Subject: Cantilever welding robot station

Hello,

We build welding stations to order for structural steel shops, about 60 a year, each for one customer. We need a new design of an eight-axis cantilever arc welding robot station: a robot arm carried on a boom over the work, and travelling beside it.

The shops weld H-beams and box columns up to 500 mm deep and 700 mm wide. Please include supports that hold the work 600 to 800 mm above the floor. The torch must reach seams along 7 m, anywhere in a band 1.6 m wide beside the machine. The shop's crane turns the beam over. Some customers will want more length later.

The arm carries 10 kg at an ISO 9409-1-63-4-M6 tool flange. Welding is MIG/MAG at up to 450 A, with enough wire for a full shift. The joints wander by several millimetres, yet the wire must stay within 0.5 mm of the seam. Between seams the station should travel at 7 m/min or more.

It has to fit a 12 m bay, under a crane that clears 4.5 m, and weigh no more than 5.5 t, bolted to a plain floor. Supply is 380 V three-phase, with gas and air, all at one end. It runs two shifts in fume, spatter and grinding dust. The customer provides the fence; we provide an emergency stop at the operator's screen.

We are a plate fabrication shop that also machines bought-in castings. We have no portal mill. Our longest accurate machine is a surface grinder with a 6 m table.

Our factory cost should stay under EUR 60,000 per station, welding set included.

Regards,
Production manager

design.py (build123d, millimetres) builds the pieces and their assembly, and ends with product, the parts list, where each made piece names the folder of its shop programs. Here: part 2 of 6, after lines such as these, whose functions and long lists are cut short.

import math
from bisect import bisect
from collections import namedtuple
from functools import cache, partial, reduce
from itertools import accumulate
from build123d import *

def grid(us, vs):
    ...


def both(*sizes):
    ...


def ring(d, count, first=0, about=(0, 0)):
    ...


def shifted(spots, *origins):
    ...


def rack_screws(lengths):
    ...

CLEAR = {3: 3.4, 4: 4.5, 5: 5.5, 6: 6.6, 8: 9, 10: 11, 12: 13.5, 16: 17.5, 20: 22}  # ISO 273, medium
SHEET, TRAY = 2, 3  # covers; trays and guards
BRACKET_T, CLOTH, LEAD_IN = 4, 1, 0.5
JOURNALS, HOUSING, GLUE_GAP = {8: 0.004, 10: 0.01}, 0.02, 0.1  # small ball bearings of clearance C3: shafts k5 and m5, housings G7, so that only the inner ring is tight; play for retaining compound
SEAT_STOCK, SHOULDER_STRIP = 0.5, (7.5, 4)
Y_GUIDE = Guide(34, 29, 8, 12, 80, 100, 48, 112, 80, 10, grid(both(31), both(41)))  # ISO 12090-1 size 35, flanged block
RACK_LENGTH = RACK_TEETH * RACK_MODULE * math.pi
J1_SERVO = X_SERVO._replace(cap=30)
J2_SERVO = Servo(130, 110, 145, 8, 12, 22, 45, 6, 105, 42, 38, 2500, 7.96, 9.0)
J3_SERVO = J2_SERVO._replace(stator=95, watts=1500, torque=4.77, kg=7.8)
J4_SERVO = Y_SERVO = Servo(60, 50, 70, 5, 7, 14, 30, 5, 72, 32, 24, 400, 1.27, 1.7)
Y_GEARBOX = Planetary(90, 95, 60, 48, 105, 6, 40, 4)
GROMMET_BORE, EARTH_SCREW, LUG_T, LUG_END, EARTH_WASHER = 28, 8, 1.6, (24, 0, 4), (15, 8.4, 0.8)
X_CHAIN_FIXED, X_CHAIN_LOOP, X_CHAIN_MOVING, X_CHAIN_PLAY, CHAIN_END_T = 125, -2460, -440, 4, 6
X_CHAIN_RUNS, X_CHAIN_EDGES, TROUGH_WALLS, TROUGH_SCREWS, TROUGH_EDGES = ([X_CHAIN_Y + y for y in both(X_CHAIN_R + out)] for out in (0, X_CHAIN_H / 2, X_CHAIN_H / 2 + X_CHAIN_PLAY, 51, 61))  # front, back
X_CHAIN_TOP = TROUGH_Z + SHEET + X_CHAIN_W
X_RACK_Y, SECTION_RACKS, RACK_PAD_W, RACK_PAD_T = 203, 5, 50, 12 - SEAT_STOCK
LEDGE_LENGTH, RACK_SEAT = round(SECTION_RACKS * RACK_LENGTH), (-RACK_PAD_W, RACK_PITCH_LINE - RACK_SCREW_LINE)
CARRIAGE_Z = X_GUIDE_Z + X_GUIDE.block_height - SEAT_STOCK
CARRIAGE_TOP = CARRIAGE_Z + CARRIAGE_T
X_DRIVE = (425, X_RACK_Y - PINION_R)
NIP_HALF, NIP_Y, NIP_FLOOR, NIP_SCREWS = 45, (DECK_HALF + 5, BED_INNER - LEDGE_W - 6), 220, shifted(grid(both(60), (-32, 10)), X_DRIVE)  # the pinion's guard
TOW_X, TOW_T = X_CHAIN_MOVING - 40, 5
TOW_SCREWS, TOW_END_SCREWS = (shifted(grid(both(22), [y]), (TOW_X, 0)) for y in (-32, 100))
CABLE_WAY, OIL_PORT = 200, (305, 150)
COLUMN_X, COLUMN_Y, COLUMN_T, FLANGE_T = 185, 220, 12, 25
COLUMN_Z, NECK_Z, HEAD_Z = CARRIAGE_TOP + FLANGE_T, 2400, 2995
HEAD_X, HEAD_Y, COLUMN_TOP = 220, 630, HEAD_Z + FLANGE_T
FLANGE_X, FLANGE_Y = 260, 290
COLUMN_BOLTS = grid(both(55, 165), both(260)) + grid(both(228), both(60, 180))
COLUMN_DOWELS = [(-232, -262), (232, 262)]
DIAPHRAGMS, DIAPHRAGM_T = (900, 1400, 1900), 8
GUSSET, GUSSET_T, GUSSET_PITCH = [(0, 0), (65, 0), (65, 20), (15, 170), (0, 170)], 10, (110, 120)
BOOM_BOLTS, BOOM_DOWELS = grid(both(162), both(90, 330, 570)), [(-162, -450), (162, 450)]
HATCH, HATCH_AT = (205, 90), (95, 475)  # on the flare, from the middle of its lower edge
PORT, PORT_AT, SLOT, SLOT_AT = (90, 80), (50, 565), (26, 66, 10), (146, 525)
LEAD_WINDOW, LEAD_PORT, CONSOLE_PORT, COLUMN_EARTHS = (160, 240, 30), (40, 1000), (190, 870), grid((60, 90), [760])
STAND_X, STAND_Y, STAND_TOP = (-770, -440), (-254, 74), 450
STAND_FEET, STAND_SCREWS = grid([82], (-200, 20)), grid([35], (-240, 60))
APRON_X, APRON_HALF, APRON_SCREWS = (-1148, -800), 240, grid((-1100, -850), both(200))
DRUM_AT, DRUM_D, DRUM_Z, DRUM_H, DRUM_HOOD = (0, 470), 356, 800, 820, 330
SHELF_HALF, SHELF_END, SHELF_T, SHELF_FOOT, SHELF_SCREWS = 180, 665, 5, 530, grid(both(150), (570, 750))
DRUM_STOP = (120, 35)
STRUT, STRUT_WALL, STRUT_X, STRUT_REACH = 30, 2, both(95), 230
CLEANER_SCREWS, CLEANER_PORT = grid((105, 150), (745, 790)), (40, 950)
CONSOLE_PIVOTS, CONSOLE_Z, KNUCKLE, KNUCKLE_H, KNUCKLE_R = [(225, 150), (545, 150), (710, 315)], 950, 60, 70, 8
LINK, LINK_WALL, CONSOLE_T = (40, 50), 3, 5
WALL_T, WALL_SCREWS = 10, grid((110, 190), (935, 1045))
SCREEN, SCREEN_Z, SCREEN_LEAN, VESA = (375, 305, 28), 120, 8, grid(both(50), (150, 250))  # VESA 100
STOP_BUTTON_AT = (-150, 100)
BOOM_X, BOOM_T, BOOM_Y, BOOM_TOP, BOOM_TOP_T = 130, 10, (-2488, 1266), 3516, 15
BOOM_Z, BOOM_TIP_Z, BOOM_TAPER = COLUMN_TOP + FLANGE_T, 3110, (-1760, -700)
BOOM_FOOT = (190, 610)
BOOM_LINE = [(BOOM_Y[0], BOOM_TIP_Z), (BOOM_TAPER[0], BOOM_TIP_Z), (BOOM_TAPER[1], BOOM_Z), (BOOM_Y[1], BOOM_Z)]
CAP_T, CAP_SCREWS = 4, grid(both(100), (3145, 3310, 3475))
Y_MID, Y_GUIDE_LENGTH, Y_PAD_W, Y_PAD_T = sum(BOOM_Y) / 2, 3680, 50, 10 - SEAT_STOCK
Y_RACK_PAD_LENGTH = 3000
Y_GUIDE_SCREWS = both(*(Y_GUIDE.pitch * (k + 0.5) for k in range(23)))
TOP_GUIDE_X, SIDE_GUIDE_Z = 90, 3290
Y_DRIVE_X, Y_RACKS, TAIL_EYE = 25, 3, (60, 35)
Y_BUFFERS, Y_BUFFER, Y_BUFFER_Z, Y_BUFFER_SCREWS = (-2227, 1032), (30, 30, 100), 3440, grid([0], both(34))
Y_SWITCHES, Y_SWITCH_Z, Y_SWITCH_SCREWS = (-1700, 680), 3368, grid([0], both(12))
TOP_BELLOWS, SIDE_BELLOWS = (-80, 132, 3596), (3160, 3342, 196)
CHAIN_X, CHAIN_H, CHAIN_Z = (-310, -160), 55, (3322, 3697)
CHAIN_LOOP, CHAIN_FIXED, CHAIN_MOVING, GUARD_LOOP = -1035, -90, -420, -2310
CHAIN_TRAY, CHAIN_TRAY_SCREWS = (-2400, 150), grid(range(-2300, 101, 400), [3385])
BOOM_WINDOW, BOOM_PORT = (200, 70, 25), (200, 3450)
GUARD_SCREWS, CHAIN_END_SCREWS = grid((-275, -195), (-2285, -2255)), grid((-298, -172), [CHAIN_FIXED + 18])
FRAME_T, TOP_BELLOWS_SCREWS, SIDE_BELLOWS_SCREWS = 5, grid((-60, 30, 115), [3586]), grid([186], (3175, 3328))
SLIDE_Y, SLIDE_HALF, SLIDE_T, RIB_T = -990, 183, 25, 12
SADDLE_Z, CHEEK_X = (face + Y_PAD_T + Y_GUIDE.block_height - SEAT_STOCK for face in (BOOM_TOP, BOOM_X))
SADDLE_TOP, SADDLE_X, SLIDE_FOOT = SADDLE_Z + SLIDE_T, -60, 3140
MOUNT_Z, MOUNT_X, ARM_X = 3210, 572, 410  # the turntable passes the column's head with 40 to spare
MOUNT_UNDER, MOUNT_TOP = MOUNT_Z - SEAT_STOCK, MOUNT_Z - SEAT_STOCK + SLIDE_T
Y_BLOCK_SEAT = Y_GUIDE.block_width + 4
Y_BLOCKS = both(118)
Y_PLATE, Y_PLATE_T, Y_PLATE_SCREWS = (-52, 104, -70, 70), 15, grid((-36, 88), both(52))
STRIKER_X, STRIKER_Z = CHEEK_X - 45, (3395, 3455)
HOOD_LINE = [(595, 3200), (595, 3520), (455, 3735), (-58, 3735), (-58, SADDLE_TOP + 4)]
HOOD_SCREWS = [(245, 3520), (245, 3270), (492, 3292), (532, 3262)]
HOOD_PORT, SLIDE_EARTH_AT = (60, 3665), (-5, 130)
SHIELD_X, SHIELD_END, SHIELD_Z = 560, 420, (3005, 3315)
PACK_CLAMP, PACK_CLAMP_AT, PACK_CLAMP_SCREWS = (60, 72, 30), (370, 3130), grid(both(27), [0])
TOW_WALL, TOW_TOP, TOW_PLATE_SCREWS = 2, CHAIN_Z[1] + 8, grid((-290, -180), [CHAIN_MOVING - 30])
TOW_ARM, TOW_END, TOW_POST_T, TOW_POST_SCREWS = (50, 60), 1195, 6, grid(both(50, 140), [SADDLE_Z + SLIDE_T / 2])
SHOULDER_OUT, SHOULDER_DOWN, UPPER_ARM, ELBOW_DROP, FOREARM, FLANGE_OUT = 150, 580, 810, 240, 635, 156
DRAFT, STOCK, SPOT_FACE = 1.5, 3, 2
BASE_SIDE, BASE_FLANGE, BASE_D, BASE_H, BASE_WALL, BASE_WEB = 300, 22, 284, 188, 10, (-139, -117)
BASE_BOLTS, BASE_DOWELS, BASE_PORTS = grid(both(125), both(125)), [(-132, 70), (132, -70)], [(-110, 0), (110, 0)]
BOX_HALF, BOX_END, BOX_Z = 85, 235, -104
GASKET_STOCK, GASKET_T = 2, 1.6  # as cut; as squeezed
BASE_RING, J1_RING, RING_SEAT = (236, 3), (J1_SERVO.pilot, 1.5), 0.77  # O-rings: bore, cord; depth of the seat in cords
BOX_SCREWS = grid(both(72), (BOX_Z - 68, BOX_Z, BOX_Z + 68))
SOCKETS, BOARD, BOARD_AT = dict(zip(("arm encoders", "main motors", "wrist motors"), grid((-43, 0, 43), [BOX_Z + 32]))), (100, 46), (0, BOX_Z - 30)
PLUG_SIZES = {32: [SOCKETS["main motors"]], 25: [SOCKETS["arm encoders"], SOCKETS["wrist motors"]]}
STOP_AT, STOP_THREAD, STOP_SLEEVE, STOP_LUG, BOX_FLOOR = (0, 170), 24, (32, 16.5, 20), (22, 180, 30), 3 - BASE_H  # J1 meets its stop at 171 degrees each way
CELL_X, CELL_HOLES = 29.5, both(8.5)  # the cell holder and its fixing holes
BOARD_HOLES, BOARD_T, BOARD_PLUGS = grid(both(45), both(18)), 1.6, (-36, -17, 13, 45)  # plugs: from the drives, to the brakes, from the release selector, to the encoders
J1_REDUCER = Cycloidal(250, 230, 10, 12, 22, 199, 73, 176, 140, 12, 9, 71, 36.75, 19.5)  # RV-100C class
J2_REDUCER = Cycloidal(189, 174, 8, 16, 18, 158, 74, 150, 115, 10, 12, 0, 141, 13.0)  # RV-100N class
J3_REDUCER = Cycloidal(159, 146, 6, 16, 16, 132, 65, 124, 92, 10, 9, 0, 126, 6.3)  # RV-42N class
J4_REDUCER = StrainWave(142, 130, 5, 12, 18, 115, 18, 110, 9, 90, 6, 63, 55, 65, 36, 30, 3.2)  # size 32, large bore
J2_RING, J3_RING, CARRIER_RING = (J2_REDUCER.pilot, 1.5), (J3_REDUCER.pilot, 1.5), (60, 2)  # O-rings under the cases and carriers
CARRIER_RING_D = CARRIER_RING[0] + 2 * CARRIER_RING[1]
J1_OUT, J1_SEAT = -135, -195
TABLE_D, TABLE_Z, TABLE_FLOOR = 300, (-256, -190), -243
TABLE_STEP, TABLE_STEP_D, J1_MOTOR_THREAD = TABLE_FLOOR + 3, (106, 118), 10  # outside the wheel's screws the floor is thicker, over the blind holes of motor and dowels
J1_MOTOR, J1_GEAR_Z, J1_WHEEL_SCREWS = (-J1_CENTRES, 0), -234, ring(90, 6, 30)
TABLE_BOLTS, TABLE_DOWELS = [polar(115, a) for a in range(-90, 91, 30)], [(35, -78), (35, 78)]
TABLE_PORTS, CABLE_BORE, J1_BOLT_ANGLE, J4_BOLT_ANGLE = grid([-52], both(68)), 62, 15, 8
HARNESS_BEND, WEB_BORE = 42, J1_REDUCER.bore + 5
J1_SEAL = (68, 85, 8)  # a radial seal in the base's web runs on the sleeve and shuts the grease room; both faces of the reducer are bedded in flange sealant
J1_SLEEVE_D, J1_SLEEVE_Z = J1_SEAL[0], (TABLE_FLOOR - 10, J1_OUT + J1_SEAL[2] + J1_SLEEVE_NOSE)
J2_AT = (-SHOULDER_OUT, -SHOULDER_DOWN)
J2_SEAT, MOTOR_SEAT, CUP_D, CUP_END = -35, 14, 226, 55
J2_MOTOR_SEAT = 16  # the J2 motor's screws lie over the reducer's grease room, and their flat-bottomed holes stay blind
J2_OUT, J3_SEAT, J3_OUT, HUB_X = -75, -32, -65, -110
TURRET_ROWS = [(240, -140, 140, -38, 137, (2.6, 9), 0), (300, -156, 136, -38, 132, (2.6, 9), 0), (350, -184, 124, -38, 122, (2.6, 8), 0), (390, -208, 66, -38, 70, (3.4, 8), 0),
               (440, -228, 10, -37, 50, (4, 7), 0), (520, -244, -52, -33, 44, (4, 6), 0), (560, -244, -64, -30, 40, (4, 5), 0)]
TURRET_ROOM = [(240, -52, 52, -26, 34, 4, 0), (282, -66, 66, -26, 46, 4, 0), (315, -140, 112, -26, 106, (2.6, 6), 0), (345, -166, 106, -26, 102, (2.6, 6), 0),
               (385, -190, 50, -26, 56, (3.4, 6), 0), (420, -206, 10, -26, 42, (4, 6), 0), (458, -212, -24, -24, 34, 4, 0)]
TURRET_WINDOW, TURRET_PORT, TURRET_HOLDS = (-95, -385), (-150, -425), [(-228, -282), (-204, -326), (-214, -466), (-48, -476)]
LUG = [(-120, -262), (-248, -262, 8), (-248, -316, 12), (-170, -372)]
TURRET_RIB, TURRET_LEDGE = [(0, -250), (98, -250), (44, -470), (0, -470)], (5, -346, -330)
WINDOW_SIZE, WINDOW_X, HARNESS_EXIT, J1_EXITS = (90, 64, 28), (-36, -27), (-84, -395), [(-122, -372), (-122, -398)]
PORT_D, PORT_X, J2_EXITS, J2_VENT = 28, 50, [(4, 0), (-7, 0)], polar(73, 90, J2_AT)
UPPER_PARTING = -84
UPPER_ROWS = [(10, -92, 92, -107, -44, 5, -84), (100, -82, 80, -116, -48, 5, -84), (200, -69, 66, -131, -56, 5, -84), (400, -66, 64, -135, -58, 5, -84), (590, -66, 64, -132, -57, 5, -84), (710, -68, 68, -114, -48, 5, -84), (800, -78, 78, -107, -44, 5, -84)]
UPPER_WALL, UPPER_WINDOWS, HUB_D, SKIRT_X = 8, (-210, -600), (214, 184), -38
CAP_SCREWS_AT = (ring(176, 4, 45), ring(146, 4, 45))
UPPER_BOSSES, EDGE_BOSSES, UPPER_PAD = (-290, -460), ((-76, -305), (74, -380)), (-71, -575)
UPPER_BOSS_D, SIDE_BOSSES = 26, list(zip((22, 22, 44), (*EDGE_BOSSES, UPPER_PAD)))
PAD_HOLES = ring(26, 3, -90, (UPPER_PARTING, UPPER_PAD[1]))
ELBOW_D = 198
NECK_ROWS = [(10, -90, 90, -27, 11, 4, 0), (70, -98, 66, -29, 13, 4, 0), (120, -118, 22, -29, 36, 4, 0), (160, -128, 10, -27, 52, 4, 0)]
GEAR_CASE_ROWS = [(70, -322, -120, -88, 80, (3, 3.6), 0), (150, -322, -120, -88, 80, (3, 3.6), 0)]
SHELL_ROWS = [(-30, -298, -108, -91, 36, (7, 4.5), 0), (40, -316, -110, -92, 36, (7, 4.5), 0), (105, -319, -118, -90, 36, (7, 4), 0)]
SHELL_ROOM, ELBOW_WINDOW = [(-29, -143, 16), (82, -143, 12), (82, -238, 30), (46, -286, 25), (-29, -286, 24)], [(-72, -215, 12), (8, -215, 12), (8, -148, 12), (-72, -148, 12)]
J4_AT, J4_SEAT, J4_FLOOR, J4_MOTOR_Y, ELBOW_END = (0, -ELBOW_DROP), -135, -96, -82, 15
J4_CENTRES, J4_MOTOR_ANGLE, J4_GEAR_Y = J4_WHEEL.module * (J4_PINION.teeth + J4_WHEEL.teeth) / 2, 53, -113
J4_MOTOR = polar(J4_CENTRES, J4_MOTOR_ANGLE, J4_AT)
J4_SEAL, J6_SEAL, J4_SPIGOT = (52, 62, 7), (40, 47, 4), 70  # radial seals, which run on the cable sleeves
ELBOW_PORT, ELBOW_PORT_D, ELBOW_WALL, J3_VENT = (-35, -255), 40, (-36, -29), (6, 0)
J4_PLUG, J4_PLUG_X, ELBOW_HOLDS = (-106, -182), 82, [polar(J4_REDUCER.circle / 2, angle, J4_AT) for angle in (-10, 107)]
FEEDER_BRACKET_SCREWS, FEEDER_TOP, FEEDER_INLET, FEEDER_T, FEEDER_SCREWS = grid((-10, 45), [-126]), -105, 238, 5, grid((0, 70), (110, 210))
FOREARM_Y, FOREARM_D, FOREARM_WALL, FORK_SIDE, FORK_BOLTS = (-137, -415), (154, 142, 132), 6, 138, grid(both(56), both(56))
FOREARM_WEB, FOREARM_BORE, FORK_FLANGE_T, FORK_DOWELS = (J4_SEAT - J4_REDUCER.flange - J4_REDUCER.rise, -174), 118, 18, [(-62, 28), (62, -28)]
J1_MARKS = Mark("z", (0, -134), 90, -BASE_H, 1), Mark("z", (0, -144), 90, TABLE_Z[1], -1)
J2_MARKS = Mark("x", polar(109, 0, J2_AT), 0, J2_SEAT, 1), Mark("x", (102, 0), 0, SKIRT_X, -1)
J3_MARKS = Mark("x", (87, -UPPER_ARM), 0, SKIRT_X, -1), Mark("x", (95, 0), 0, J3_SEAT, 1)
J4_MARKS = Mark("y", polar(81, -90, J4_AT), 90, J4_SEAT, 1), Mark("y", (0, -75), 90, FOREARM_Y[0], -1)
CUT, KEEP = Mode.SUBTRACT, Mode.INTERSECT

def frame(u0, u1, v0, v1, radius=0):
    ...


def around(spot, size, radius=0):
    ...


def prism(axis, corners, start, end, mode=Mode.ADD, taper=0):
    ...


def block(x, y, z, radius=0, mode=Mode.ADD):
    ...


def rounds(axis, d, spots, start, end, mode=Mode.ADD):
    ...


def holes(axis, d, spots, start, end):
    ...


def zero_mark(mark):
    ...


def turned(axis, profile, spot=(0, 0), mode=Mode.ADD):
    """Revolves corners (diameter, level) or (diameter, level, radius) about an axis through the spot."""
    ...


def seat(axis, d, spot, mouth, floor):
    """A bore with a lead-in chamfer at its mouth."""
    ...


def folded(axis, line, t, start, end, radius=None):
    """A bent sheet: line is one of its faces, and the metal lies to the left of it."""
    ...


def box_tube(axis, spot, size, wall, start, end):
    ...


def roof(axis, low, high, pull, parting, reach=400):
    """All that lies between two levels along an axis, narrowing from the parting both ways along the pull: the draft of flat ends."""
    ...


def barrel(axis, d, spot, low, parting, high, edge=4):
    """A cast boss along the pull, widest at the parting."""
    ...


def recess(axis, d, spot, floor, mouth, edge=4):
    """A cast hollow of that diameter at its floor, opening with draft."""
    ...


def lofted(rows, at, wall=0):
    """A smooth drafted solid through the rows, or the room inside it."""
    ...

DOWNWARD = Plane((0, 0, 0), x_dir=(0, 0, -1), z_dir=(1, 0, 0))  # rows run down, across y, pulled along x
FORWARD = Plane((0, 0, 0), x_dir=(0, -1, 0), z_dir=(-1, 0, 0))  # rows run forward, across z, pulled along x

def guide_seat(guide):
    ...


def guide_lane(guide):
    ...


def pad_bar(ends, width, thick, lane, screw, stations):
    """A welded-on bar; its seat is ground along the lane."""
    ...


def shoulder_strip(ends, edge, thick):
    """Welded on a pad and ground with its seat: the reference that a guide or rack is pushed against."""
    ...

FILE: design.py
def make_pinion_guard():
    """Keeps fingers and spatter out of the rack's nip."""
    (left, right), (start, end) = ([X_DRIVE[0] + x for x in both(half)] for half in (NIP_HALF, NIP_HALF + 25))
    with BuildPart() as guard:
        folded("y", [(end, CARRIAGE_Z), (right, CARRIAGE_Z), (right, NIP_FLOOR), (left, NIP_FLOOR), (left, CARRIAGE_Z), (start, CARRIAGE_Z)], SHEET, *NIP_Y)
        holes("z", CLEAR[6], NIP_SCREWS, CARRIAGE_Z - SHEET, CARRIAGE_Z)
    return guard.part


def make_tow_bracket():
    """Reaches through the slot between the decks to the chain's moving end."""
    foot = X_CHAIN_TOP + CHAIN_END_T
    with BuildPart() as bracket:
        folded("x", [(TOW_SCREWS[0][1] - 13, CARRIAGE_Z - TOW_T), (-TOW_T / 2, CARRIAGE_Z - TOW_T), (-TOW_T / 2, foot), (X_CHAIN_RUNS[1], foot)], TOW_T, TOW_X - 40, TOW_X + 40)
        holes("z", CLEAR[6], TOW_END_SCREWS, foot, foot + TOW_T)
        holes("z", 6, TOW_SCREWS, CARRIAGE_Z - TOW_T, CARRIAGE_Z)
    return bracket.part


def make_apron():
    top = CARRIAGE_TOP
    with BuildPart() as apron:
        folded("y", [(APRON_X[0], top + 45), (APRON_X[0], top), (APRON_X[1], top)], TRAY, *both(APRON_HALF))
        holes("z", CLEAR[6], APRON_SCREWS, top, top + TRAY)
    return apron.part


def make_welder_stand():
    with BuildPart() as stand:
        folded("y", [(65, STAND_TOP), (0, STAND_TOP), (0, CARRIAGE_TOP), (100, CARRIAGE_TOP)], BRACKET_T, *STAND_Y)
        holes("z", CLEAR[8], STAND_FEET, CARRIAGE_TOP, CARRIAGE_TOP + BRACKET_T)
        holes("z", CLEAR[6], STAND_SCREWS, STAND_TOP - BRACKET_T, STAND_TOP)
    return stand.part


# ---- Column
WALL_Z = (COLUMN_Z, NECK_Z - COLUMN_T)
SIDE_LEAN, FRONT_LEAN = (math.atan2(out, HEAD_Z - NECK_Z) for out in (HEAD_X - COLUMN_X, HEAD_Y - COLUMN_Y))
SIDE_FLARE = Pos(COLUMN_X, 0, NECK_Z) * Rot(0, math.degrees(SIDE_LEAN), 0)
FRONT_FLARE = Pos(0, -COLUMN_Y, NECK_Z) * Rot(math.degrees(FRONT_LEAN), 0, 0)


def lid_screws(size):
    return grid(both(size[0] / 2 - 8), both(size[1] / 2 - 8))


def lid_opening(spot, size):
    prism("x", around(spot, (size[0] - 36, size[1] - 28), 10), -COLUMN_T, 0, CUT)
    holes("x", 5, shifted(lid_screws(size), spot), -COLUMN_T, 0)


def lid(size):
    with BuildPart() as sheet:
        prism("x", around((0, 0), size, 5), 0, SHEET)
        holes("x", CLEAR[5], lid_screws(size), 0, SHEET)
    return sheet.part


def make_column_flange():
    with BuildPart() as flange:
        block(both(FLANGE_X), both(FLANGE_Y), (0, FLANGE_T), 10)
        holes("z", CABLE_WAY, [(0, 0)], 0, FLANGE_T)
        holes("z", CLEAR[20], COLUMN_BOLTS, 0, FLANGE_T)
        holes("z", 16, COLUMN_DOWELS, 0, FLANGE_T)
    return flange.part


def make_console_wall():
    with BuildPart() as wall:
        block((-COLUMN_T, 0), both(COLUMN_Y), WALL_Z)
        lid_opening(PORT_AT, PORT)
        prism("x", around(SLOT_AT, SLOT, SLOT[2]), -COLUMN_T, 0, CUT)
        holes("x", 8, WALL_SCREWS, -COLUMN_T, 0)
        holes("x", GROMMET_BORE, [CONSOLE_PORT], -COLUMN_T, 0)
    return wall.part


def make_welder_wall():
    with BuildPart() as wall:
        block((0, COLUMN_T), both(COLUMN_Y), WALL_Z)
        prism("x", around(LEAD_PORT, LEAD_WINDOW, LEAD_WINDOW[2]), 0, COLUMN_T, CUT)
        holes("x", EARTH_SCREW, COLUMN_EARTHS, 0, COLUMN_T)
    return wall.part


def make_front_wall():
    with BuildPart() as wall:
        block(both(COLUMN_X - COLUMN_T), (0, COLUMN_T), WALL_Z)
        holes("y", 8, CLEANER_SCREWS, 0, COLUMN_T)
        holes("y", GROMMET_BORE, [CLEANER_PORT], 0, COLUMN_T)
    return wall.part


def make_back_wall():
    with BuildPart() as wall:
        block(both(COLUMN_X - COLUMN_T), (-COLUMN_T, 0), WALL_Z)
        holes("y", 10, SHELF_SCREWS, -COLUMN_T, 0)
    return wall.part


def make_diaphragm():
    with BuildPart() as plate:
        block(both(COLUMN_X - COLUMN_T), both(COLUMN_Y - COLUMN_T), (0, DIAPHRAGM_T), 12)
        block((-120, 120), (-140, 140), (0, DIAPHRAGM_T), 60, CUT)
    return plate.part


def make_neck_plate():
    with BuildPart() as plate:
        block(both(COLUMN_X), both(COLUMN_Y), (-COLUMN_T, 0))
        block((-120, 120), (-140, 140), (-COLUMN_T, 0), 60, CUT)
    return plate.part


def flare_length(lean):
    return (HEAD_Z - NECK_Z) / math.cos(lean) - COLUMN_T * math.tan(lean)


def make_side_flare():
    length = flare_length(SIDE_LEAN)
    top = COLUMN_Y + length * math.cos(SIDE_LEAN) * math.tan(FRONT_LEAN)
    with BuildPart() as plate:
        prism("x", [(-COLUMN_Y, 0), (COLUMN_Y, 0), (top, length), (-top, length)], -COLUMN_T, 0)
        lid_opening(HATCH_AT, HATCH)
    return plate.part


def make_front_flare():
    length, foot = flare_length(FRONT_LEAN), COLUMN_X - COLUMN_T / math.cos(SIDE_LEAN)
    top = foot + length * math.cos(FRONT_LEAN) * math.tan(SIDE_LEAN)
    with BuildPart() as plate:
        prism("y", [(-foot, 0), (foot, 0), (top, length), (-top, length)], 0, COLUMN_T)
    return plate.part


def make_head_plate():
    with BuildPart() as plate:
        block(both(HEAD_X), both(HEAD_Y), (0, FLANGE_T), 5)
        holes("z", CABLE_WAY, [(0, 0)], 0, FLANGE_T)
        holes("z", 16, BOOM_BOLTS + BOOM_DOWELS, 0, FLANGE_T)
    return plate.part


def make_gusset():
    with BuildPart() as gusset:
        prism("y", [(10, 0), *GUSSET[1:], (0, 10)], *both(GUSSET_T / 2))
    return gusset.part


def make_hatch():
    return lid(HATCH)


def make_port_cover():
    return lid(PORT)


def make_drum_shelf():
    with BuildPart() as shelf:
        folded("x", [(COLUMN_Y + SHELF_T, SHELF_FOOT), (COLUMN_Y + SHELF_T, DRUM_Z - SHELF_T), (SHELF_END, DRUM_Z - SHELF_T), (SHELF_END, DRUM_Z + 30)], SHELF_T, *both(SHELF_HALF), radius=6)
        holes("y", CLEAR[10], SHELF_SCREWS, COLUMN_Y, COLUMN_Y + SHELF_T)
    return shelf.part


def make_drum_stop():
    with BuildPart() as stop:
        prism("x", frame(*both(DRUM_STOP[0] / 2), 0, DRUM_STOP[1], 3), *both(SHELF_T / 2))
    return stop.part


def make_shelf_strut():
    half = STRUT_REACH / math.sqrt(2)
    with BuildPart() as strut:
        box_tube("y", (0, 0), (STRUT, STRUT), STRUT_WALL, -half - STRUT, half + STRUT)
        prism("x", [(-half - STRUT, -STRUT), (half + STRUT, -STRUT), (half - STRUT, STRUT), (STRUT - half, STRUT)], -STRUT, STRUT, KEEP)
    return strut.part


def make_wall_plate():
    with BuildPart() as plate:
        prism("x", around((CONSOLE_PIVOTS[0][1], 990), (106, 136), 8), 0, WALL_T)
        holes("x", CLEAR[8], WALL_SCREWS, 0, WALL_T)
    return plate.part


def knuckle(bore):
    with BuildPart() as part:
        block(both(KNUCKLE / 2), both(KNUCKLE / 2), (0, KNUCKLE_H), KNUCKLE_R)
        holes("z", bore, [(0, 0)], 0, KNUCKLE_H)
    return part.part


def make_plain_knuckle():
    return knuckle(CLEAR[12])


def make_tapped_knuckle():
    return knuckle(12)


def console_link(k):
    with BuildPart() as link:
        box_tube("x", (0, KNUCKLE_H / 2), LINK, LINK_WALL, KNUCKLE / 2, math.dist(*CONSOLE_PIVOTS[k:k + 2]) - KNUCKLE / 2)
    return link.part


def make_inner_link():
    return console_link(0)


def make_outer_link():
    return console_link(1)


SCREEN_BACK = Pos(0, -36, 0) * Rot(SCREEN_LEAN, 0, 0)


def make_screen_bracket():
    """Keyboard tray and leaning screen plate in one."""
    top = SCREEN_BACK * Pos(0, 0, 275)
    with BuildPart() as bracket:
        folded("x", [(top.position.Y - CONSOLE_T / math.cos(math.radians(SCREEN_LEAN)), top.position.Z), (-36 - CONSOLE_T / math.cos(math.radians(SCREEN_LEAN)), 0), (135, 0)], CONSOLE_T, -190, 190, radius=8)
        for way in (-1, 1):
            prism("x", frame(-150, 45, -10, 300), way * 190, way * 112, CUT)
            prism("z", [(way * 62, -150), (way * 112, -150), (way * 112, 45), (way * 62, 45)], -10, 20, CUT)
        with Locations(SCREEN_BACK):
            add(screen_plate_scrap(), mode=CUT)
        holes("z", CLEAR[12], [(0, 0)], 0, CONSOLE_T)
        holes("z", 22.5, [STOP_BUTTON_AT], 0, CONSOLE_T)
    return bracket.part


def screen_plate_scrap():
    with BuildPart() as scrap:
        for way in (-1, 1):
            prism("y", [(way * 62, 15), (way * 120, 15), (way * 120, 290), (way * 92, 290), (way * 112, 255), (way * 112, 205), (way * 62, 120)], -10, 5)
        rounds("y", CLEAR[4], VESA, -10, 5)
    return scrap.part


# ---- Boom
def make_boom_foot():
    with BuildPart() as plate:
        block(both(BOOM_FOOT[0]), both(BOOM_FOOT[1]), (0, FLANGE_T), 10)
        holes("z", CABLE_WAY, [(0, 0)], 0, FLANGE_T)
        holes("z", CLEAR[16], BOOM_BOLTS, 0, FLANGE_T)
        holes("z", 16, BOOM_DOWELS, 0, FLANGE_T)
    return plate.part


def boom_side():
    prism("x", [*BOOM_LINE, (BOOM_Y[1], BOOM_TOP), (BOOM_Y[0], BOOM_TOP)], 0, BOOM_T)


def make_guide_side():
    with BuildPart() as side:
        boom_side()
        prism("x", frame(BOOM_Y[1] - TAIL_EYE[0], BOOM_Y[1], BOOM_Z - TAIL_EYE[1], BOOM_Z + 20, 8), 0, BOOM_T)
        holes("x", 14, [(BOOM_Y[1] - TAIL_EYE[0] / 2, BOOM_Z - TAIL_EYE[1] / 2 + 2)], 0, BOOM_T)
        holes("x", 8, shifted(Y_BUFFER_SCREWS, *grid(Y_BUFFERS, [Y_BUFFER_Z])), 0, BOOM_T)
        holes("x", 4, shifted(Y_SWITCH_SCREWS, *grid(Y_SWITCHES, [Y_SWITCH_Z])), 0, BOOM_T)
        holes("x", 9, grid(Y_SWITCHES, [Y_SWITCH_Z]), 0, BOOM_T)
    return side.part


def make_chain_side():
    with BuildPart() as side:
        boom_side()
        holes("x", 8, CHAIN_TRAY_SCREWS, 0, BOOM_T)
        prism("x", around(BOOM_PORT, BOOM_WINDOW, BOOM_WINDOW[2]), 0, BOOM_T, CUT)
    return side.part


def make_boom_top():
    with BuildPart() as plate:
        block(both(BOOM_X - BOOM_T), BOOM_Y, (BOOM_TOP - BOOM_TOP_T, BOOM_TOP))
    return plate.part


def make_boom_bottom():
    with BuildPart() as plate:
        folded("x", BOOM_LINE, BOOM_T, *both(BOOM_X - BOOM_T), radius=30)
        holes("z", CABLE_WAY, [(0, 0)], BOOM_Z, BOOM_Z + BOOM_T)
    return plate.part


def boom_frame(bottom):
    with BuildPart() as plate:
        prism("y", frame(*both(BOOM_X - BOOM_T), bottom + BOOM_T, BOOM_TOP - BOOM_TOP_T, 8), 0, BOOM_T)
        prism("y", frame(-75, 75, bottom + 60, BOOM_TOP - 60, 40), 0, BOOM_T, CUT)
        holes("y", 6, CAP_SCREWS, 0, BOOM_T)
    return plate.part


def make_root_frame():
    return boom_frame(BOOM_Z)


def make_tip_frame():
    return boom_frame(BOOM_TIP_Z)


def make_y_guide_shoulder():
    return shoulder_strip(both(Y_GUIDE_LENGTH / 2), guide_seat(Y_GUIDE)[0], Y_PAD_T)


def make_y_rack_shoulder():
    return shoulder_strip(both(Y_RACK_PAD_LENGTH / 2), RACK_SEAT[1], RACK_PAD_T)


def make_y_guide_pad():
    return pad_bar(both(Y_GUIDE_LENGTH / 2), Y_PAD_W, Y_PAD_T, guide_lane(Y_GUIDE), Y_GUIDE.screw, Y_GUIDE_SCREWS)


def make_y_rack_pad():
    return pad_bar(both(Y_RACK_PAD_LENGTH / 2), RACK_PAD_W, RACK_PAD_T, RACK_SEAT, 8, [x - Y_RACKS * RACK_LENGTH / 2 for x in rack_screws(Y_RACKS)])


def boom_cap(bottom):
    low, high, out = SIDE_BELLOWS
    with BuildPart() as cap:
        prism("y", [(-155, bottom), (BOOM_X, bottom), (BOOM_X, low - 8), (out + 2, low - 8), (out + 2, high), (BOOM_X + 4, high), (BOOM_X + 4, TOP_BELLOWS[2] + 2, 5),
                    (TOP_BELLOWS[0] - 4, TOP_BELLOWS[2] + 2, 5), (-105, BOOM_TOP), (-155, BOOM_TOP, 5)], 0, CAP_T)
        holes("y", CLEAR[6], CAP_SCREWS, 0, CAP_T)
        holes("y", CLEAR[5], TOP_BELLOWS_SCREWS + SIDE_BELLOWS_SCREWS, 0, CAP_T)
    return cap.part


def make_tip_cap():
    return boom_cap(BOOM_TIP_Z - 2)


def make_tail_cap():
    return boom_cap(BOOM_Z - 2)


def make_top_bellows_frame():
    left, right, top = TOP_BELLOWS
    with BuildPart() as plate:
        prism("y", frame(left, right, BOOM_TOP + 0.5, top), 0, FRAME_T)
        prism("y", frame(left + 15, right - 15, BOOM_TOP - 5, top - 20, 4), 0, FRAME_T, CUT)
        holes("y", 5, TOP_BELLOWS_SCREWS, 0, FRAME_T)
    return plate.part


def make_side_bellows_frame():
    low, high, out = SIDE_BELLOWS
    with BuildPart() as plate:
        prism("y", frame(BOOM_X + 0.5, out, low, high), 0, FRAME_T)
        prism("y", frame(BOOM_X - 5, out - 20, low + 15, high - 15, 4), 0, FRAME_T, CUT)
        holes("y", 5, SIDE_BELLOWS_SCREWS, 0, FRAME_T)
    return plate.part


def make_chain_tray():
    floor = CHAIN_Z[0] - TRAY
    with BuildPart() as tray:
        folded("y", [(CHAIN_X[0] - 10, floor + 25), (CHAIN_X[0] - 10, floor), (-BOOM_X, floor), (-BOOM_X, floor + 86)], TRAY, *CHAIN_TRAY)
        holes("x", CLEAR[8], CHAIN_TRAY_SCREWS, -BOOM_X - TRAY, -BOOM_X)
        holes("z", CLEAR[6], GUARD_SCREWS + CHAIN_END_SCREWS, floor, CHAIN_Z[0])
    return tray.part


def guard_bow(depth, inset=0):
    """The U of the chain guard, as corners."""
    low, high = CHAIN_Z[0] + inset, CHAIN_Z[1] - inset
    radius, end = (high - low) / 2, GUARD_LOOP + 70
    tip = GUARD_LOOP - radius
    return [(end, high), (tip, high, radius), (tip, low, radius), (end, low), (end, low + depth), (tip + depth, low + depth, radius - depth), (tip + depth, high - depth, radius - depth), (end, high - depth)]


def make_guard_band():
    with BuildPart() as band:
        prism("x", guard_bow(SHEET), *CHAIN_X)
        holes("z", CLEAR[6], GUARD_SCREWS, CHAIN_Z[0], CHAIN_Z[0] + SHEET)
    return band.part


def make_guard_cheek():
    with BuildPart() as cheek:
        prism("x", guard_bow(CHAIN_H - SHEET, SHEET), 0, SHEET)
    return cheek.part


# ---- Slide
SADDLE_SEAT, CHEEK_SEAT = ((middle - Y_BLOCK_SEAT / 2, middle + Y_BLOCK_SEAT / 2) for middle in (TOP_GUIDE_X, SIDE_GUIDE_Z))
ARM_SEAT = (ARM_X - BASE_SIDE / 2 - 3, MOUNT_X + 5)


def make_saddle():
    through = (SADDLE_Z, SADDLE_TOP)
    with BuildPart() as plate:
        block((SADDLE_X, CHEEK_X + SLIDE_T), both(SLIDE_HALF), through)
        block(SADDLE_SEAT, both(SLIDE_HALF), (SADDLE_Z, SADDLE_Z + SEAT_STOCK), mode=CUT)
        holes("z", Y_GEARBOX.nose + 26, [(Y_DRIVE_X, 0)], *through)
        holes("z", CLEAR[10], shifted([s[::-1] for s in Y_GUIDE.block_holes], *grid([TOP_GUIDE_X], Y_BLOCKS)), *through)
        holes("z", 8, Y_PLATE_SCREWS, *through)
        holes("z", EARTH_SCREW, [SLIDE_EARTH_AT], *through)
        holes("x", 8, TOW_POST_SCREWS, SADDLE_X, SADDLE_X + 14)
    return plate.part


def make_slide_cheek():
    with BuildPart() as plate:
        block((CHEEK_X, CHEEK_X + SLIDE_T), both(SLIDE_HALF), (SLIDE_FOOT, SADDLE_Z))
        block((CHEEK_X, CHEEK_X + SEAT_STOCK), both(SLIDE_HALF), CHEEK_SEAT, mode=CUT)
        holes("x", CLEAR[10], shifted(Y_GUIDE.block_holes, *grid(Y_BLOCKS, [SIDE_GUIDE_Z])), CHEEK_X, CHEEK_X + SLIDE_T)
    return plate.part


def make_arm_mount():
    through = (MOUNT_UNDER, MOUNT_TOP)
    with BuildPart() as plate:
        block((CHEEK_X + SLIDE_T, MOUNT_X), both(SLIDE_HALF), through)
        block(ARM_SEAT, both(SLIDE_HALF), (MOUNT_UNDER, MOUNT_Z), mode=CUT)
        holes("z", 16, shifted(BASE_BOLTS, (ARM_X, 0)), *through)
        holes("z", 10, shifted(BASE_DOWELS, (ARM_X, 0)), *through)
    return plate.part


def make_slide_rib():
    back, foot = CHEEK_X + SLIDE_T, MOUNT_TOP
    with BuildPart() as rib:
        prism("y", [(back + 12, foot), (MOUNT_X - 5, foot), (MOUNT_X - 5, foot + 50), (back + 50, SADDLE_Z), (back, SADDLE_Z), (back, foot + 12)], *both(RIB_T / 2))
        holes("y", 6, HOOD_SCREWS, *both(RIB_T / 2))
    return rib.part


def make_slide_knee():
    back = CHEEK_X + SLIDE_T
    with BuildPart() as knee:
        prism("y", [(back, SLIDE_FOOT), (back + 30, SLIDE_FOOT), (back + 72, MOUNT_UNDER - 10), (back + 72, MOUNT_UNDER), (back + 12, MOUNT_UNDER), (back, MOUNT_UNDER - 12)], *both(RIB_T / 2))
    return knee.part


def make_striker():
    """Meets the buffers, and is the flag of both limit switches."""
    with BuildPart() as bar:
        block((STRIKER_X, CHEEK_X), both(SLIDE_HALF), STRIKER_Z)
    return bar.part


def make_y_drive_plate():
    """Its oversize holes set the pinion's backlash."""
    with BuildPart() as plate:
        block(Y_PLATE[:2], Y_PLATE[2:], (0, Y_PLATE_T), 8)
        holes("z", Y_GEARBOX.nose + 0.04, [(Y_DRIVE_X, 0)], 0, Y_PLATE_T)
        holes("z", Y_GEARBOX.screw, ring(Y_GEARBOX.circle, 4, 0, (Y_DRIVE_X, 0)), 0, Y_PLATE_T)
        holes("z", CLEAR[10], Y_PLATE_SCREWS, 0, Y_PLATE_T)
    return plate.part


def make_hood():
    top = HOOD_LINE[2][1]
    with BuildPart() as hood:
        folded("y", HOOD_LINE, SHEET, *both(SLIDE_HALF))
        prism("z", around((Y_DRIVE_X, 35), (Y_SERVO.flange + 14, Y_SERVO.flange + 90), 6), top - SHEET, top, CUT)
    return hood.part


def make_hood_front():
    (side, _), knee, brow, top, foot = HOOD_LINE
    with BuildPart() as cheek:
        prism("y", [(CHEEK_X + 18, MOUNT_Z + 14), (side, MOUNT_Z + 14), (*knee, 2 * SHEET), (*brow, 2 * SHEET), (*top, 2 * SHEET), foot, (BOOM_X + 20, foot[1]), (CHEEK_X + 18, 3555)], 0, SHEET)
        holes("y", CLEAR[6], HOOD_SCREWS, 0, SHEET)
    return cheek.part


def make_hood_back():
    with BuildPart() as cheek:
        add(make_hood_front())
        prism("y", [(HOOD_PORT[0] - 80, SADDLE_TOP), (HOOD_PORT[0] + 80, SADDLE_TOP), (HOOD_PORT[0] + 80, HOOD_PORT[1] + 50, 20), (HOOD_PORT[0] - 80, HOOD_PORT[1] + 50, 20)], 0, SHEET, CUT)
    return cheek.part


def make_plug_shield():
    start, (low, high) = SLIDE_HALF + SHEET, SHIELD_Z
    with BuildPart() as shield:
        folded("z", [(SHIELD_X - 86, start), (SHIELD_X, start), (SHIELD_X, SHIELD_END)], TRAY, low, high)
        block((SHIELD_X - 90, SHIELD_X + 1), (start - 1, start + 45), (low, MOUNT_Z + 25), mode=CUT)
        for z, way in ((low, 1), (high, -1)):
            prism("x", [(SHIELD_END - 45, z), (SHIELD_END, z), (SHIELD_END, z + way * 60)], SHIELD_X - TRAY, SHIELD_X, CUT)
        holes("y", CLEAR[6], HOOD_SCREWS[2:], start, start + TRAY)
        holes("x", CLEAR[6], shifted(PACK_CLAMP_SCREWS, PACK_CLAMP_AT), SHIELD_X - TRAY, SHIELD_X)
    return shield.part


def make_tow_post():
    with BuildPart() as post:
        prism("x", frame(-165, 165, SADDLE_Z, TOW_TOP - 8, 5), SADDLE_X - TOW_POST_T, SADDLE_X)
        holes("x", CLEAR[8], TOW_POST_SCREWS, SADDLE_X - TOW_POST_T, SADDLE_X)
    return post.part


def make_tow_arm():
    with BuildPart() as arm:
        box_tube("y", (SADDLE_X - TOW_POST_T - TOW_ARM[0] / 2, TOW_TOP - TOW_ARM[1] / 2), TOW_ARM, TOW_WALL, -165, TOW_END)
    return arm.part


def make_tow_plate():
    end = CHAIN_MOVING - SLIDE_Y
    with BuildPart() as plate:
        block((CHAIN_X[0], SADDLE_X - TOW_POST_T - 12), (end - 70, end + 10), (TOW_TOP, TOW_TOP + TOW_POST_T), 5)
        holes("z", CLEAR[6], shifted(TOW_PLATE_SCREWS, (0, -SLIDE_Y)), TOW_TOP, TOW_TOP + TOW_POST_T)
    return plate.part


# ---- Arm. Each casting is its outer body, less its core, then machined.
def bolt_circle(unit, spot=(0, 0), first=0):
    return ring(unit.circle, unit.count, first, spot)


def motor_seat(axis, servo, spot, face, through, depth):
    """Pilot bore and four tapped holes for a servo."""
    seat(axis, servo.pilot + 0.04, spot, face, through)
    holes(axis, servo.screw, ring(servo.circle, 4, 45, spot), face, face + math.copysign(depth, through - face))


def ring_depth(seal):
    return round(RING_SEAT * seal[1], 2)


def ring_width(seal):
    return round(seal[0] + 2.7 * seal[1], 1)


def ring_seat(axis, seal, spot, face, into):
    holes(axis, ring_width(seal), [spot], face, face + into * ring_depth(seal))


def cored_hole(axis, d, spot, low, parting, high):
    """A cast hole through the parting, opening with draft both ways."""
    wide = lambda level: d + 2 * abs(level - parting) * math.tan(math.radians(DRAFT + 0.5))
    turned(axis, [(0, low), (wide(low), low), (d, parting), (wide(high), high), (0, high)], spot, CUT)

@cache
def base_body():
    with BuildPart() as base:
        prism("z", around((0, 0), (BASE_SIDE, BASE_SIDE), 24), STOCK, -BASE_FLANGE - SPOT_FACE, taper=DRAFT)
        turned("z", [(0, 0), (BASE_D + 12, 0), (BASE_D + 10, -BASE_FLANGE), (BASE_D, -BASE_FLANGE - 8, 10), (BASE_D - 7, -BASE_H, 3), (0, -BASE_H)])
        prism("z", frame(-BOX_HALF - 5, BOX_HALF + 5, 100, BOX_END + 8, 8), STOCK, BOX_FLOOR, taper=DRAFT)
        recess("z", J1_REDUCER.d + 7, (0, 0), BASE_WEB[0], -BASE_H - 1)
    return base.part


def plug_room():
    with BuildPart() as room:
        prism("x", frame(85, BOX_END - 18, 15 - BASE_H, -14, 8), *both(BOX_HALF - 11))
        holes("z", BASE_D - 2, [(0, 0)], -BASE_H, BASE_WEB[1] + 6)
        block(both(18), (100, STOP_AT[1] + 18), (BOX_FLOOR, BOX_FLOOR + STOP_THREAD), 16, CUT)
    return room.part


@cache
def base_room():
    with BuildPart() as room:
        turned("z", [(0, STOCK), (230, STOCK), (230, -BASE_FLANGE + 4), (BASE_D - 2 * BASE_WALL - 6, -BASE_FLANGE - 14, 8), (BASE_D - 2 * BASE_WALL - 6, BASE_WEB[1], 8),
                     (WEB_BORE, BASE_WEB[1]), (WEB_BORE, BASE_WEB[0]), (0, BASE_WEB[0])])
        prism("y", around((0, BOX_Z), (2 * BOX_HALF - 46, 116), 8), 200, BOX_END)
        add(plug_room())
        prism("y", frame(-110, 110, -BASE_H - 10, STOCK), BOX_END, BOX_END + 10)
    return room.part


def make_base():
    reducer = J1_REDUCER
    with BuildPart() as base:
        add(base_body())
        add(base_room(), mode=CUT)
        block((-200, 200), (-200, 300), (0, 10), mode=CUT)
        seat("z", reducer.out + 0.04, (0, 0), BASE_WEB[0], J1_OUT)
        seat("z", J1_SEAL[1], (0, 0), J1_OUT, J1_OUT + J1_SEAL[2])
        holes("z", CLEAR[reducer.out_screw], ring(reducer.out_circle, reducer.out_count), BASE_WEB[0], BASE_WEB[1])
        holes("z", 20, ring(reducer.out_circle, reducer.out_count), BASE_WEB[1] - SPOT_FACE, BASE_WEB[1] + 1)
        holes("z", CLEAR[8], BASE_PORTS, *BASE_WEB)
        holes("z", CLEAR[16], BASE_BOLTS, -BASE_FLANGE, 0)
        holes("z", 28, BASE_BOLTS, -BASE_FLANGE - 10, -BASE_FLANGE)
        holes("z", 10, BASE_DOWELS, -14, 0)
        holes("z", BASE_RING[0] + 2 * BASE_RING[1], [(0, 0)], -ring_depth(BASE_RING), 0)
        holes("y", 5, BOX_SCREWS, BOX_END - 10, BOX_END)
        holes("z", 16, [STOP_AT], BOX_FLOOR, BOX_FLOOR + STOP_THREAD)
        zero_mark(J1_MARKS[0])
    return base.part


def make_socket_gasket():
    with BuildPart() as gasket:
        prism("y", around((0, BOX_Z), (2 * BOX_HALF - 6, 156), 6), 0, GASKET_STOCK)
        prism("y", around((0, BOX_Z), (2 * BOX_HALF - 46, 116), 8), 0, GASKET_STOCK, CUT)
        holes("y", CLEAR[5], BOX_SCREWS, 0, GASKET_STOCK)
    return gasket.part


def make_socket_plate():
    with BuildPart() as plate:
        prism("y", around((0, BOX_Z), (2 * BOX_HALF - 6, 156), 6), 0, TRAY)
        holes("y", CLEAR[5], BOX_SCREWS, 0, TRAY)
        for d, spots in PLUG_SIZES.items():
            holes("y", d + 0.5, spots, 0, TRAY)
        holes("y", 3, shifted(BOARD_HOLES, BOARD_AT), 0, TRAY)
    return plate.part


def make_brake_board():
    with BuildPart() as board:
        prism("z", around((0, 0), BOARD), 0, BOARD_T)
        holes("z", 3.2, BOARD_HOLES + grid([CELL_X], CELL_HOLES), 0, BOARD_T)
    return board.part


@cache
def table_body():
    low, high = TABLE_Z
    with BuildPart() as table:
        turned("z", [(0, low - STOCK), (TABLE_D - 9, low - STOCK), (TABLE_D - 8, low + 14, 3), (TABLE_D - 2, low + 20, 5), (TABLE_D, high), (0, high)])
        prism("z", frame(*both(STOP_LUG[0] / 2), -STOP_LUG[1], -130, 4), high, high - STOP_LUG[2], taper=DRAFT)
        for port in TABLE_PORTS:
            recess("z", 20, port, low + 5, low - STOCK - 1, 2)
    return table.part


@cache
def table_room():
    low, high = TABLE_Z
    with BuildPart() as room:
        turned("z", [(0, high), (J1_REDUCER.pilot - 8, high), (J1_REDUCER.pilot - 8, TABLE_STEP, 3), (TABLE_STEP_D[1], TABLE_STEP, 3), (TABLE_STEP_D[0], TABLE_FLOOR, 3),
                     (CABLE_BORE, TABLE_FLOOR), (CABLE_BORE, low - STOCK), (0, low - STOCK)])
    return room.part


def make_turntable():
    reducer, (low, high) = J1_REDUCER, TABLE_Z
    with BuildPart() as table:
        add(table_body())
        add(table_room(), mode=CUT)
        holes("z", TABLE_D, [(0, 0)], low - STOCK, low)
        holes("z", reducer.d + 2, [(0, 0)], J1_SEAT, high)
        seat("z", reducer.pilot + 0.04, (0, 0), J1_SEAT, J1_SEAT - 15)
        holes("z", 50, [J1_MOTOR], low, J1_SEAT)
        motor_seat("z", J1_SERVO, J1_MOTOR, low, low + 5, J1_MOTOR_THREAD)
        holes("z", J1_RING[0] + 4, [J1_MOTOR], low, low + ring_depth(J1_RING))
        seat("z", J1_SLEEVE_D + GLUE_GAP, (0, 0), TABLE_FLOOR, J1_SLEEVE_Z[0])
        holes("z", reducer.screw, bolt_circle(reducer, first=J1_BOLT_ANGLE), J1_SEAT - 18, J1_SEAT)
        holes("z", CLEAR[10], TABLE_BOLTS, low, J1_SEAT)
        holes("z", 18, TABLE_BOLTS, TABLE_FLOOR, J1_SEAT)
        holes("z", 8, TABLE_DOWELS, low, low + 9)
        holes("z", 8, TABLE_PORTS, low, TABLE_STEP)  # grease in and out
        zero_mark(J1_MARKS[1])
    return table.part


def turret_rib():
    with BuildPart() as rib:
        prism("y", TURRET_RIB, -135, -100)
        add(roof("y", -126, -108, "x", 0, 200), mode=KEEP)
    return rib.part


def turret_ledge():
    """A raised band round the turret's motor side."""
    rise, low, high = TURRET_LEDGE
    with BuildPart() as ledge:
        add(lofted(TURRET_ROWS, DOWNWARD, -rise))
        add(roof("z", low, high, "x", 0, 200), mode=KEEP)
        block((0, 200), both(250), (low - 1, high + 1), mode=KEEP)
    return ledge.part


@cache
def turret_body():
    with BuildPart() as turret:
        add(lofted(TURRET_ROWS, DOWNWARD))
        add(turret_rib())
        add(turret_ledge())
        add(roof("z", -800, TABLE_Z[0] + STOCK + 3, "x", 0), mode=KEEP)
        barrel("x", CUP_D, J2_AT, J2_SEAT - STOCK - 1, 0, CUP_END)
        for end in both(20):
            prism("x", LUG, 0, end, taper=DRAFT)
        barrel("x", 34, TURRET_HOLDS[0], -26, 0, 26, 3)  # lifting eye
        recess("x", CUP_D - 32, J2_AT, J2_MOTOR_SEAT + STOCK, CUP_END + 20)
        recess("x", J2_REDUCER.pilot - 10, J2_AT, -STOCK, J2_SEAT - 10)
        cored_hole("x", J2_SERVO.pilot - 8, J2_AT, -10, 0, 30)
    return turret.part


@cache
def turret_room():
    with BuildPart() as room:
        add(lofted(TURRET_ROOM, DOWNWARD))
        prism("x", around(TURRET_WINDOW, WINDOW_SIZE, WINDOW_SIZE[2]), -45, -10)
    return room.part


def make_turret():
    reducer, low = J2_REDUCER, TABLE_Z[0]
    with BuildPart() as turret:
        add(turret_body())
        add(turret_room(), mode=CUT)
        block((-100, 200), (-300, 200), (low, low + 30), mode=CUT)
        holes("x", CUP_D + 4, [J2_AT], J2_SEAT - 10, J2_SEAT)
        seat("x", reducer.pilot + 0.04, J2_AT, J2_SEAT, 0)
        holes("x", reducer.screw, bolt_circle(reducer, J2_AT), J2_SEAT, J2_SEAT + 16)
        holes("x", 182, [J2_AT], J2_MOTOR_SEAT, J2_MOTOR_SEAT + STOCK + 1)
        motor_seat("x", J2_SERVO, J2_AT, J2_MOTOR_SEAT, 0, 12)
        holes("z", 10, TABLE_BOLTS, low - 20, low)
        holes("z", 8, TABLE_DOWELS, low - 12, low)
        holes("x", PORT_D, [TURRET_PORT], 20, 80)
        holes("x", PORT_D + 8, [TURRET_PORT], PORT_X, 80)
        ring_seat("x", J2_RING, J2_AT, J2_SEAT, 1)
        holes("x", 8, [J2_VENT], 0, J2_MOTOR_SEAT)
        zero_mark(J2_MARKS[0])
        holes("x", CLEAR[8], TURRET_HOLDS, -60, 100)  # for the mill's hold-down screws
    return turret.part


HUBS = ((J2_REDUCER, (0, 0), J2_OUT, HUB_D[0], CAP_SCREWS_AT[0]), (J3_REDUCER, (0, -UPPER_ARM), J3_OUT, HUB_D[1], CAP_SCREWS_AT[1]))


@cache
def upper_arm_body():
    with BuildPart() as arm:
        add(lofted(UPPER_ROWS, DOWNWARD))
        for z in UPPER_BOSSES:  # bosses for the user's cable clamps
            barrel("x", UPPER_BOSS_D, (0, z), UPPER_PARTING - 5, UPPER_PARTING, -54, 2)
        for d, (y, z) in SIDE_BOSSES:
            turned("y", [(0, 0.7 * y), (d, 0.7 * y), (d, y - math.copysign(d / 60, y), 2), (0, y)], (UPPER_PARTING, z))
        for reducer, spot, out, d, _ in HUBS:
            barrel("x", d, spot, HUB_X - STOCK, UPPER_PARTING, SKIRT_X, 3)
            recess("x", reducer.d + 3, spot, out + 4, SKIRT_X + 1)
            recess("x", 40, spot, out - 6, out + 5, 2)
            recess("x", 40, spot, HUB_X + 8, HUB_X - STOCK - 1, 2)
    return arm.part


@cache
def upper_arm_room():
    with BuildPart() as room:
        add(lofted(UPPER_ROWS, DOWNWARD, UPPER_WALL))
        prism("y", frame(-200, 0, 105 - UPPER_ARM, -120), -100, 100, KEEP)
        for z in UPPER_WINDOWS:
            prism("x", around((0, z), (56, 110), 27), -140, -105)
    return room.part


def make_upper_arm():
    with BuildPart() as arm:
        add(upper_arm_body())
        add(upper_arm_room(), mode=CUT)
        for reducer, spot, out, d, cap_screws in HUBS:
            bolts = ring(reducer.out_circle, reducer.out_count, 0, spot)
            holes("x", d + 4, [spot], HUB_X - 15, HUB_X)
            seat("x", reducer.out + 0.04, spot, out + 4, out)
            holes("x", CLEAR[reducer.out_screw], bolts, HUB_X, out)
            holes("x", 18, bolts, HUB_X, HUB_X + 12)
            holes("x", 8, [spot], HUB_X, out)  # grease port
            holes("x", 4, shifted(cap_screws, spot), HUB_X, HUB_X + 8)
            holes("x", CARRIER_RING_D, [spot], out, out - ring_depth(CARRIER_RING))
        holes("x", 8, grid([0], UPPER_BOSSES), -70, -50)
        for y, z in EDGE_BOSSES:
            holes("y", 8, [(UPPER_PARTING, z)], y, 0.6 * y)
        holes("y", 6, PAD_HOLES, UPPER_PAD[0], 0.7 * UPPER_PAD[0])
        zero_mark(J2_MARKS[1])
        zero_mark(J3_MARKS[0])
    return arm.part


def hub_cap(d, screws):
    with BuildPart() as cap:
        rounds("x", d - 14, [(0, 0)], -SHEET, 0)
        holes("x", CLEAR[4], screws, -SHEET, 0)
    return cap.part


def make_shoulder_cap():
    return hub_cap(HUB_D[0], CAP_SCREWS_AT[0])


def make_elbow_cap():
    return hub_cap(HUB_D[1], CAP_SCREWS_AT[1])


J4_MOTOR_PAD = around(J4_MOTOR, (66, 66), 9.5)


@cache
def gear_case():
    with BuildPart() as case:
        add(lofted(GEAR_CASE_ROWS, FORWARD))
        add(roof("y", J4_SEAT - STOCK - 2, J4_MOTOR_Y + 5, "x", 0), mode=KEEP)
    return case.part


@cache
def elbow_body():
    with BuildPart() as elbow:
        add(lofted(SHELL_ROWS, FORWARD))
        add(lofted(NECK_ROWS, DOWNWARD))
        add(roof("y", -200, ELBOW_END + STOCK + 3, "x", 0), mode=KEEP)
        add(gear_case())
        barrel("x", ELBOW_D, (0, 0), J3_SEAT - STOCK, 0, MOTOR_SEAT + STOCK, 2)
        recess("x", J3_REDUCER.pilot - 8, (0, 0), -STOCK, J3_SEAT - 10)
        cored_hole("x", J3_SERVO.pilot - 8, (0, 0), -10, 0, 30)
    return elbow.part


@cache
def elbow_room():
    with BuildPart() as room:
        prism("y", SHELL_ROOM, J4_MOTOR_Y + STOCK, ELBOW_END + 10)
        rounds("y", J4_REDUCER.pilot - 8, [J4_AT], J4_SEAT - 10, J4_FLOOR - STOCK)
        rounds("y", J4_SEAL[0] - 5, [J4_AT], J4_SEAT, 0)
    return room.part


def make_elbow():
    with BuildPart() as elbow:
        add(elbow_body())
        add(elbow_room(), mode=CUT)
        holes("x", ELBOW_D + 4, [(0, 0)], J3_SEAT - 10, J3_SEAT)
        seat("x", J3_REDUCER.pilot + 0.04, (0, 0), J3_SEAT, 1.5)
        holes("x", J3_REDUCER.screw, bolt_circle(J3_REDUCER), J3_SEAT, J3_SEAT + 16)
        holes("x", ELBOW_D + 4, [(0, 0)], MOTOR_SEAT, MOTOR_SEAT + 20)
        motor_seat("x", J3_SERVO, (0, 0), MOTOR_SEAT, 0, 12)
        prism("x", ELBOW_WINDOW, 62, 100, CUT)
        prism("y", frame(-100, 100, -340, -105), J4_SEAT - 10, J4_SEAT, CUT)
        seat("y", J4_REDUCER.pilot + 0.04, J4_AT, J4_SEAT, J4_FLOOR)
        holes("y", J4_REDUCER.screw, bolt_circle(J4_REDUCER, J4_AT, J4_BOLT_ANGLE), J4_SEAT, J4_SEAT + 8)
        prism("y", frame(-100, 100, -340, -96), ELBOW_END, ELBOW_END + 40, CUT)
        prism("y", J4_MOTOR_PAD, J4_MOTOR_Y, J4_MOTOR_Y + STOCK + 1, CUT)
        motor_seat("y", J4_SERVO, J4_MOTOR, J4_MOTOR_Y, J4_GEAR_Y - 8, 9)
        seat("y", J4_SEAL[1], J4_AT, J4_FLOOR, J4_FLOOR + J4_SEAL[2])
        holes("y", CLEAR[5], ELBOW_HOLDS, J4_SEAT, J4_MOTOR_Y + STOCK)  # for the mill's hold-down screws
        holes("y", J4_SEAL[0] + 2, [J4_AT], J4_FLOOR - 5, 0)
        holes("y", 8, FEEDER_BRACKET_SCREWS, ELBOW_END - 16, ELBOW_END)
        ring_seat("x", J3_RING, (0, 0), J3_SEAT, 1)
        holes("z", 8, [J3_VENT], ELBOW_D / 2 - 12, ELBOW_D / 2)
        holes("z", 6.8, [J3_VENT], J3_SERVO.pilot / 2 - 2, ELBOW_D / 2)
        holes("x", 8, [J4_PLUG], J4_MOTOR[0] + 20, 100)
        holes("x", 12, [J4_PLUG], J4_PLUG_X, 100)
        holes("x", ELBOW_PORT_D, [ELBOW_PORT], ELBOW_WALL[0] - 2, ELBOW_WALL[1] + 6)
        zero_mark(J3_MARKS[1])
        zero_mark(J4_MARKS[0])
    return elbow.part


def make_feeder_bracket():
    with BuildPart() as bracket:
        folded("x", [(240, FEEDER_TOP + FEEDER_T), (ELBOW_END, FEEDER_TOP + FEEDER_T), (ELBOW_END, FEEDER_TOP - 34)], FEEDER_T, -26, 90)
        holes("y", CLEAR[8], FEEDER_BRACKET_SCREWS, ELBOW_END, ELBOW_END + FEEDER_T)
        holes("z", CLEAR[6], FEEDER_SCREWS, FEEDER_TOP, FEEDER_TOP + FEEDER_T)
    return bracket.part


@cache
def forearm_body():
    (rear, front), (collar, root, tip) = FOREARM_Y, FOREARM_D
    with BuildPart() as arm:
        for end in both(FORK_SIDE / 2):
            prism("x", frame(front - 20, front + FORK_FLANGE_T + 4, *both(FORK_SIDE / 2 + 1)), 0, end, taper=DRAFT)
        prism("y", around((0, 0), (FORK_SIDE + 1, FORK_SIDE + 3), 14), rear, front - 20, KEEP)
        turned("y", [(0, rear + 10), (collar, rear + 10), (collar, rear - 36, 4), (root, rear - 48, 10), (tip, front + 30), (tip, front), (0, front)])
        add(roof("y", front - STOCK - 2, rear + STOCK + 2, "x", 0), mode=KEEP)
    return arm.part


@cache
def forearm_room():
    (rear, front), (collar, root, tip), (face, back) = FOREARM_Y, FOREARM_D, FOREARM_WEB
    with BuildPart() as room:
        turned("y", [(0, rear + 10), (collar - 16, rear + 10), (collar - 16, face + STOCK, 3), (J4_SPIGOT - 6, face + STOCK), (J4_SPIGOT - 6, back - 2), (root - 2 * FOREARM_WALL, back - 2, 6),
                     (tip - 2 * FOREARM_WALL, front + 30, 10), (FOREARM_BORE, front + 16), (FOREARM_BORE, front - 10), (0, front - 10)])
    return room.part


def make_forearm():
    (rear, front), (face, back) = FOREARM_Y, FOREARM_WEB
    behind = front + FORK_FLANGE_T
    with BuildPart() as arm:
        add(forearm_body())
        add(forearm_room(), mode=CUT)
        holes("y", 200, [(0, 0)], rear, rear + 20)
        holes("y", J4_REDUCER.d + 3, [(0, 0)], face, rear)
        seat("y", J4_SPIGOT + 0.04, (0, 0), face, back - 3)
        holes("y", J4_REDUCER.out_circle + 16, [(0, 0)], back - 6, back)
        holes("y", CLEAR[J4_REDUCER.out_screw], ring(J4_REDUCER.out_circle, 8), back, face)
        holes("y", 200, [(0, 0)], front - 20, front)
        turned("y", [(FORK_SIDE, behind), (200, behind), (200, behind + 6), (FORK_SIDE, behind + 6)], mode=CUT)
        holes("y", CLEAR[8], FORK_BOLTS, front, behind)
        holes("y", 6, FORK_DOWELS, front, front + 9)
        zero_mark(J4_MARKS[1])
    return arm.part
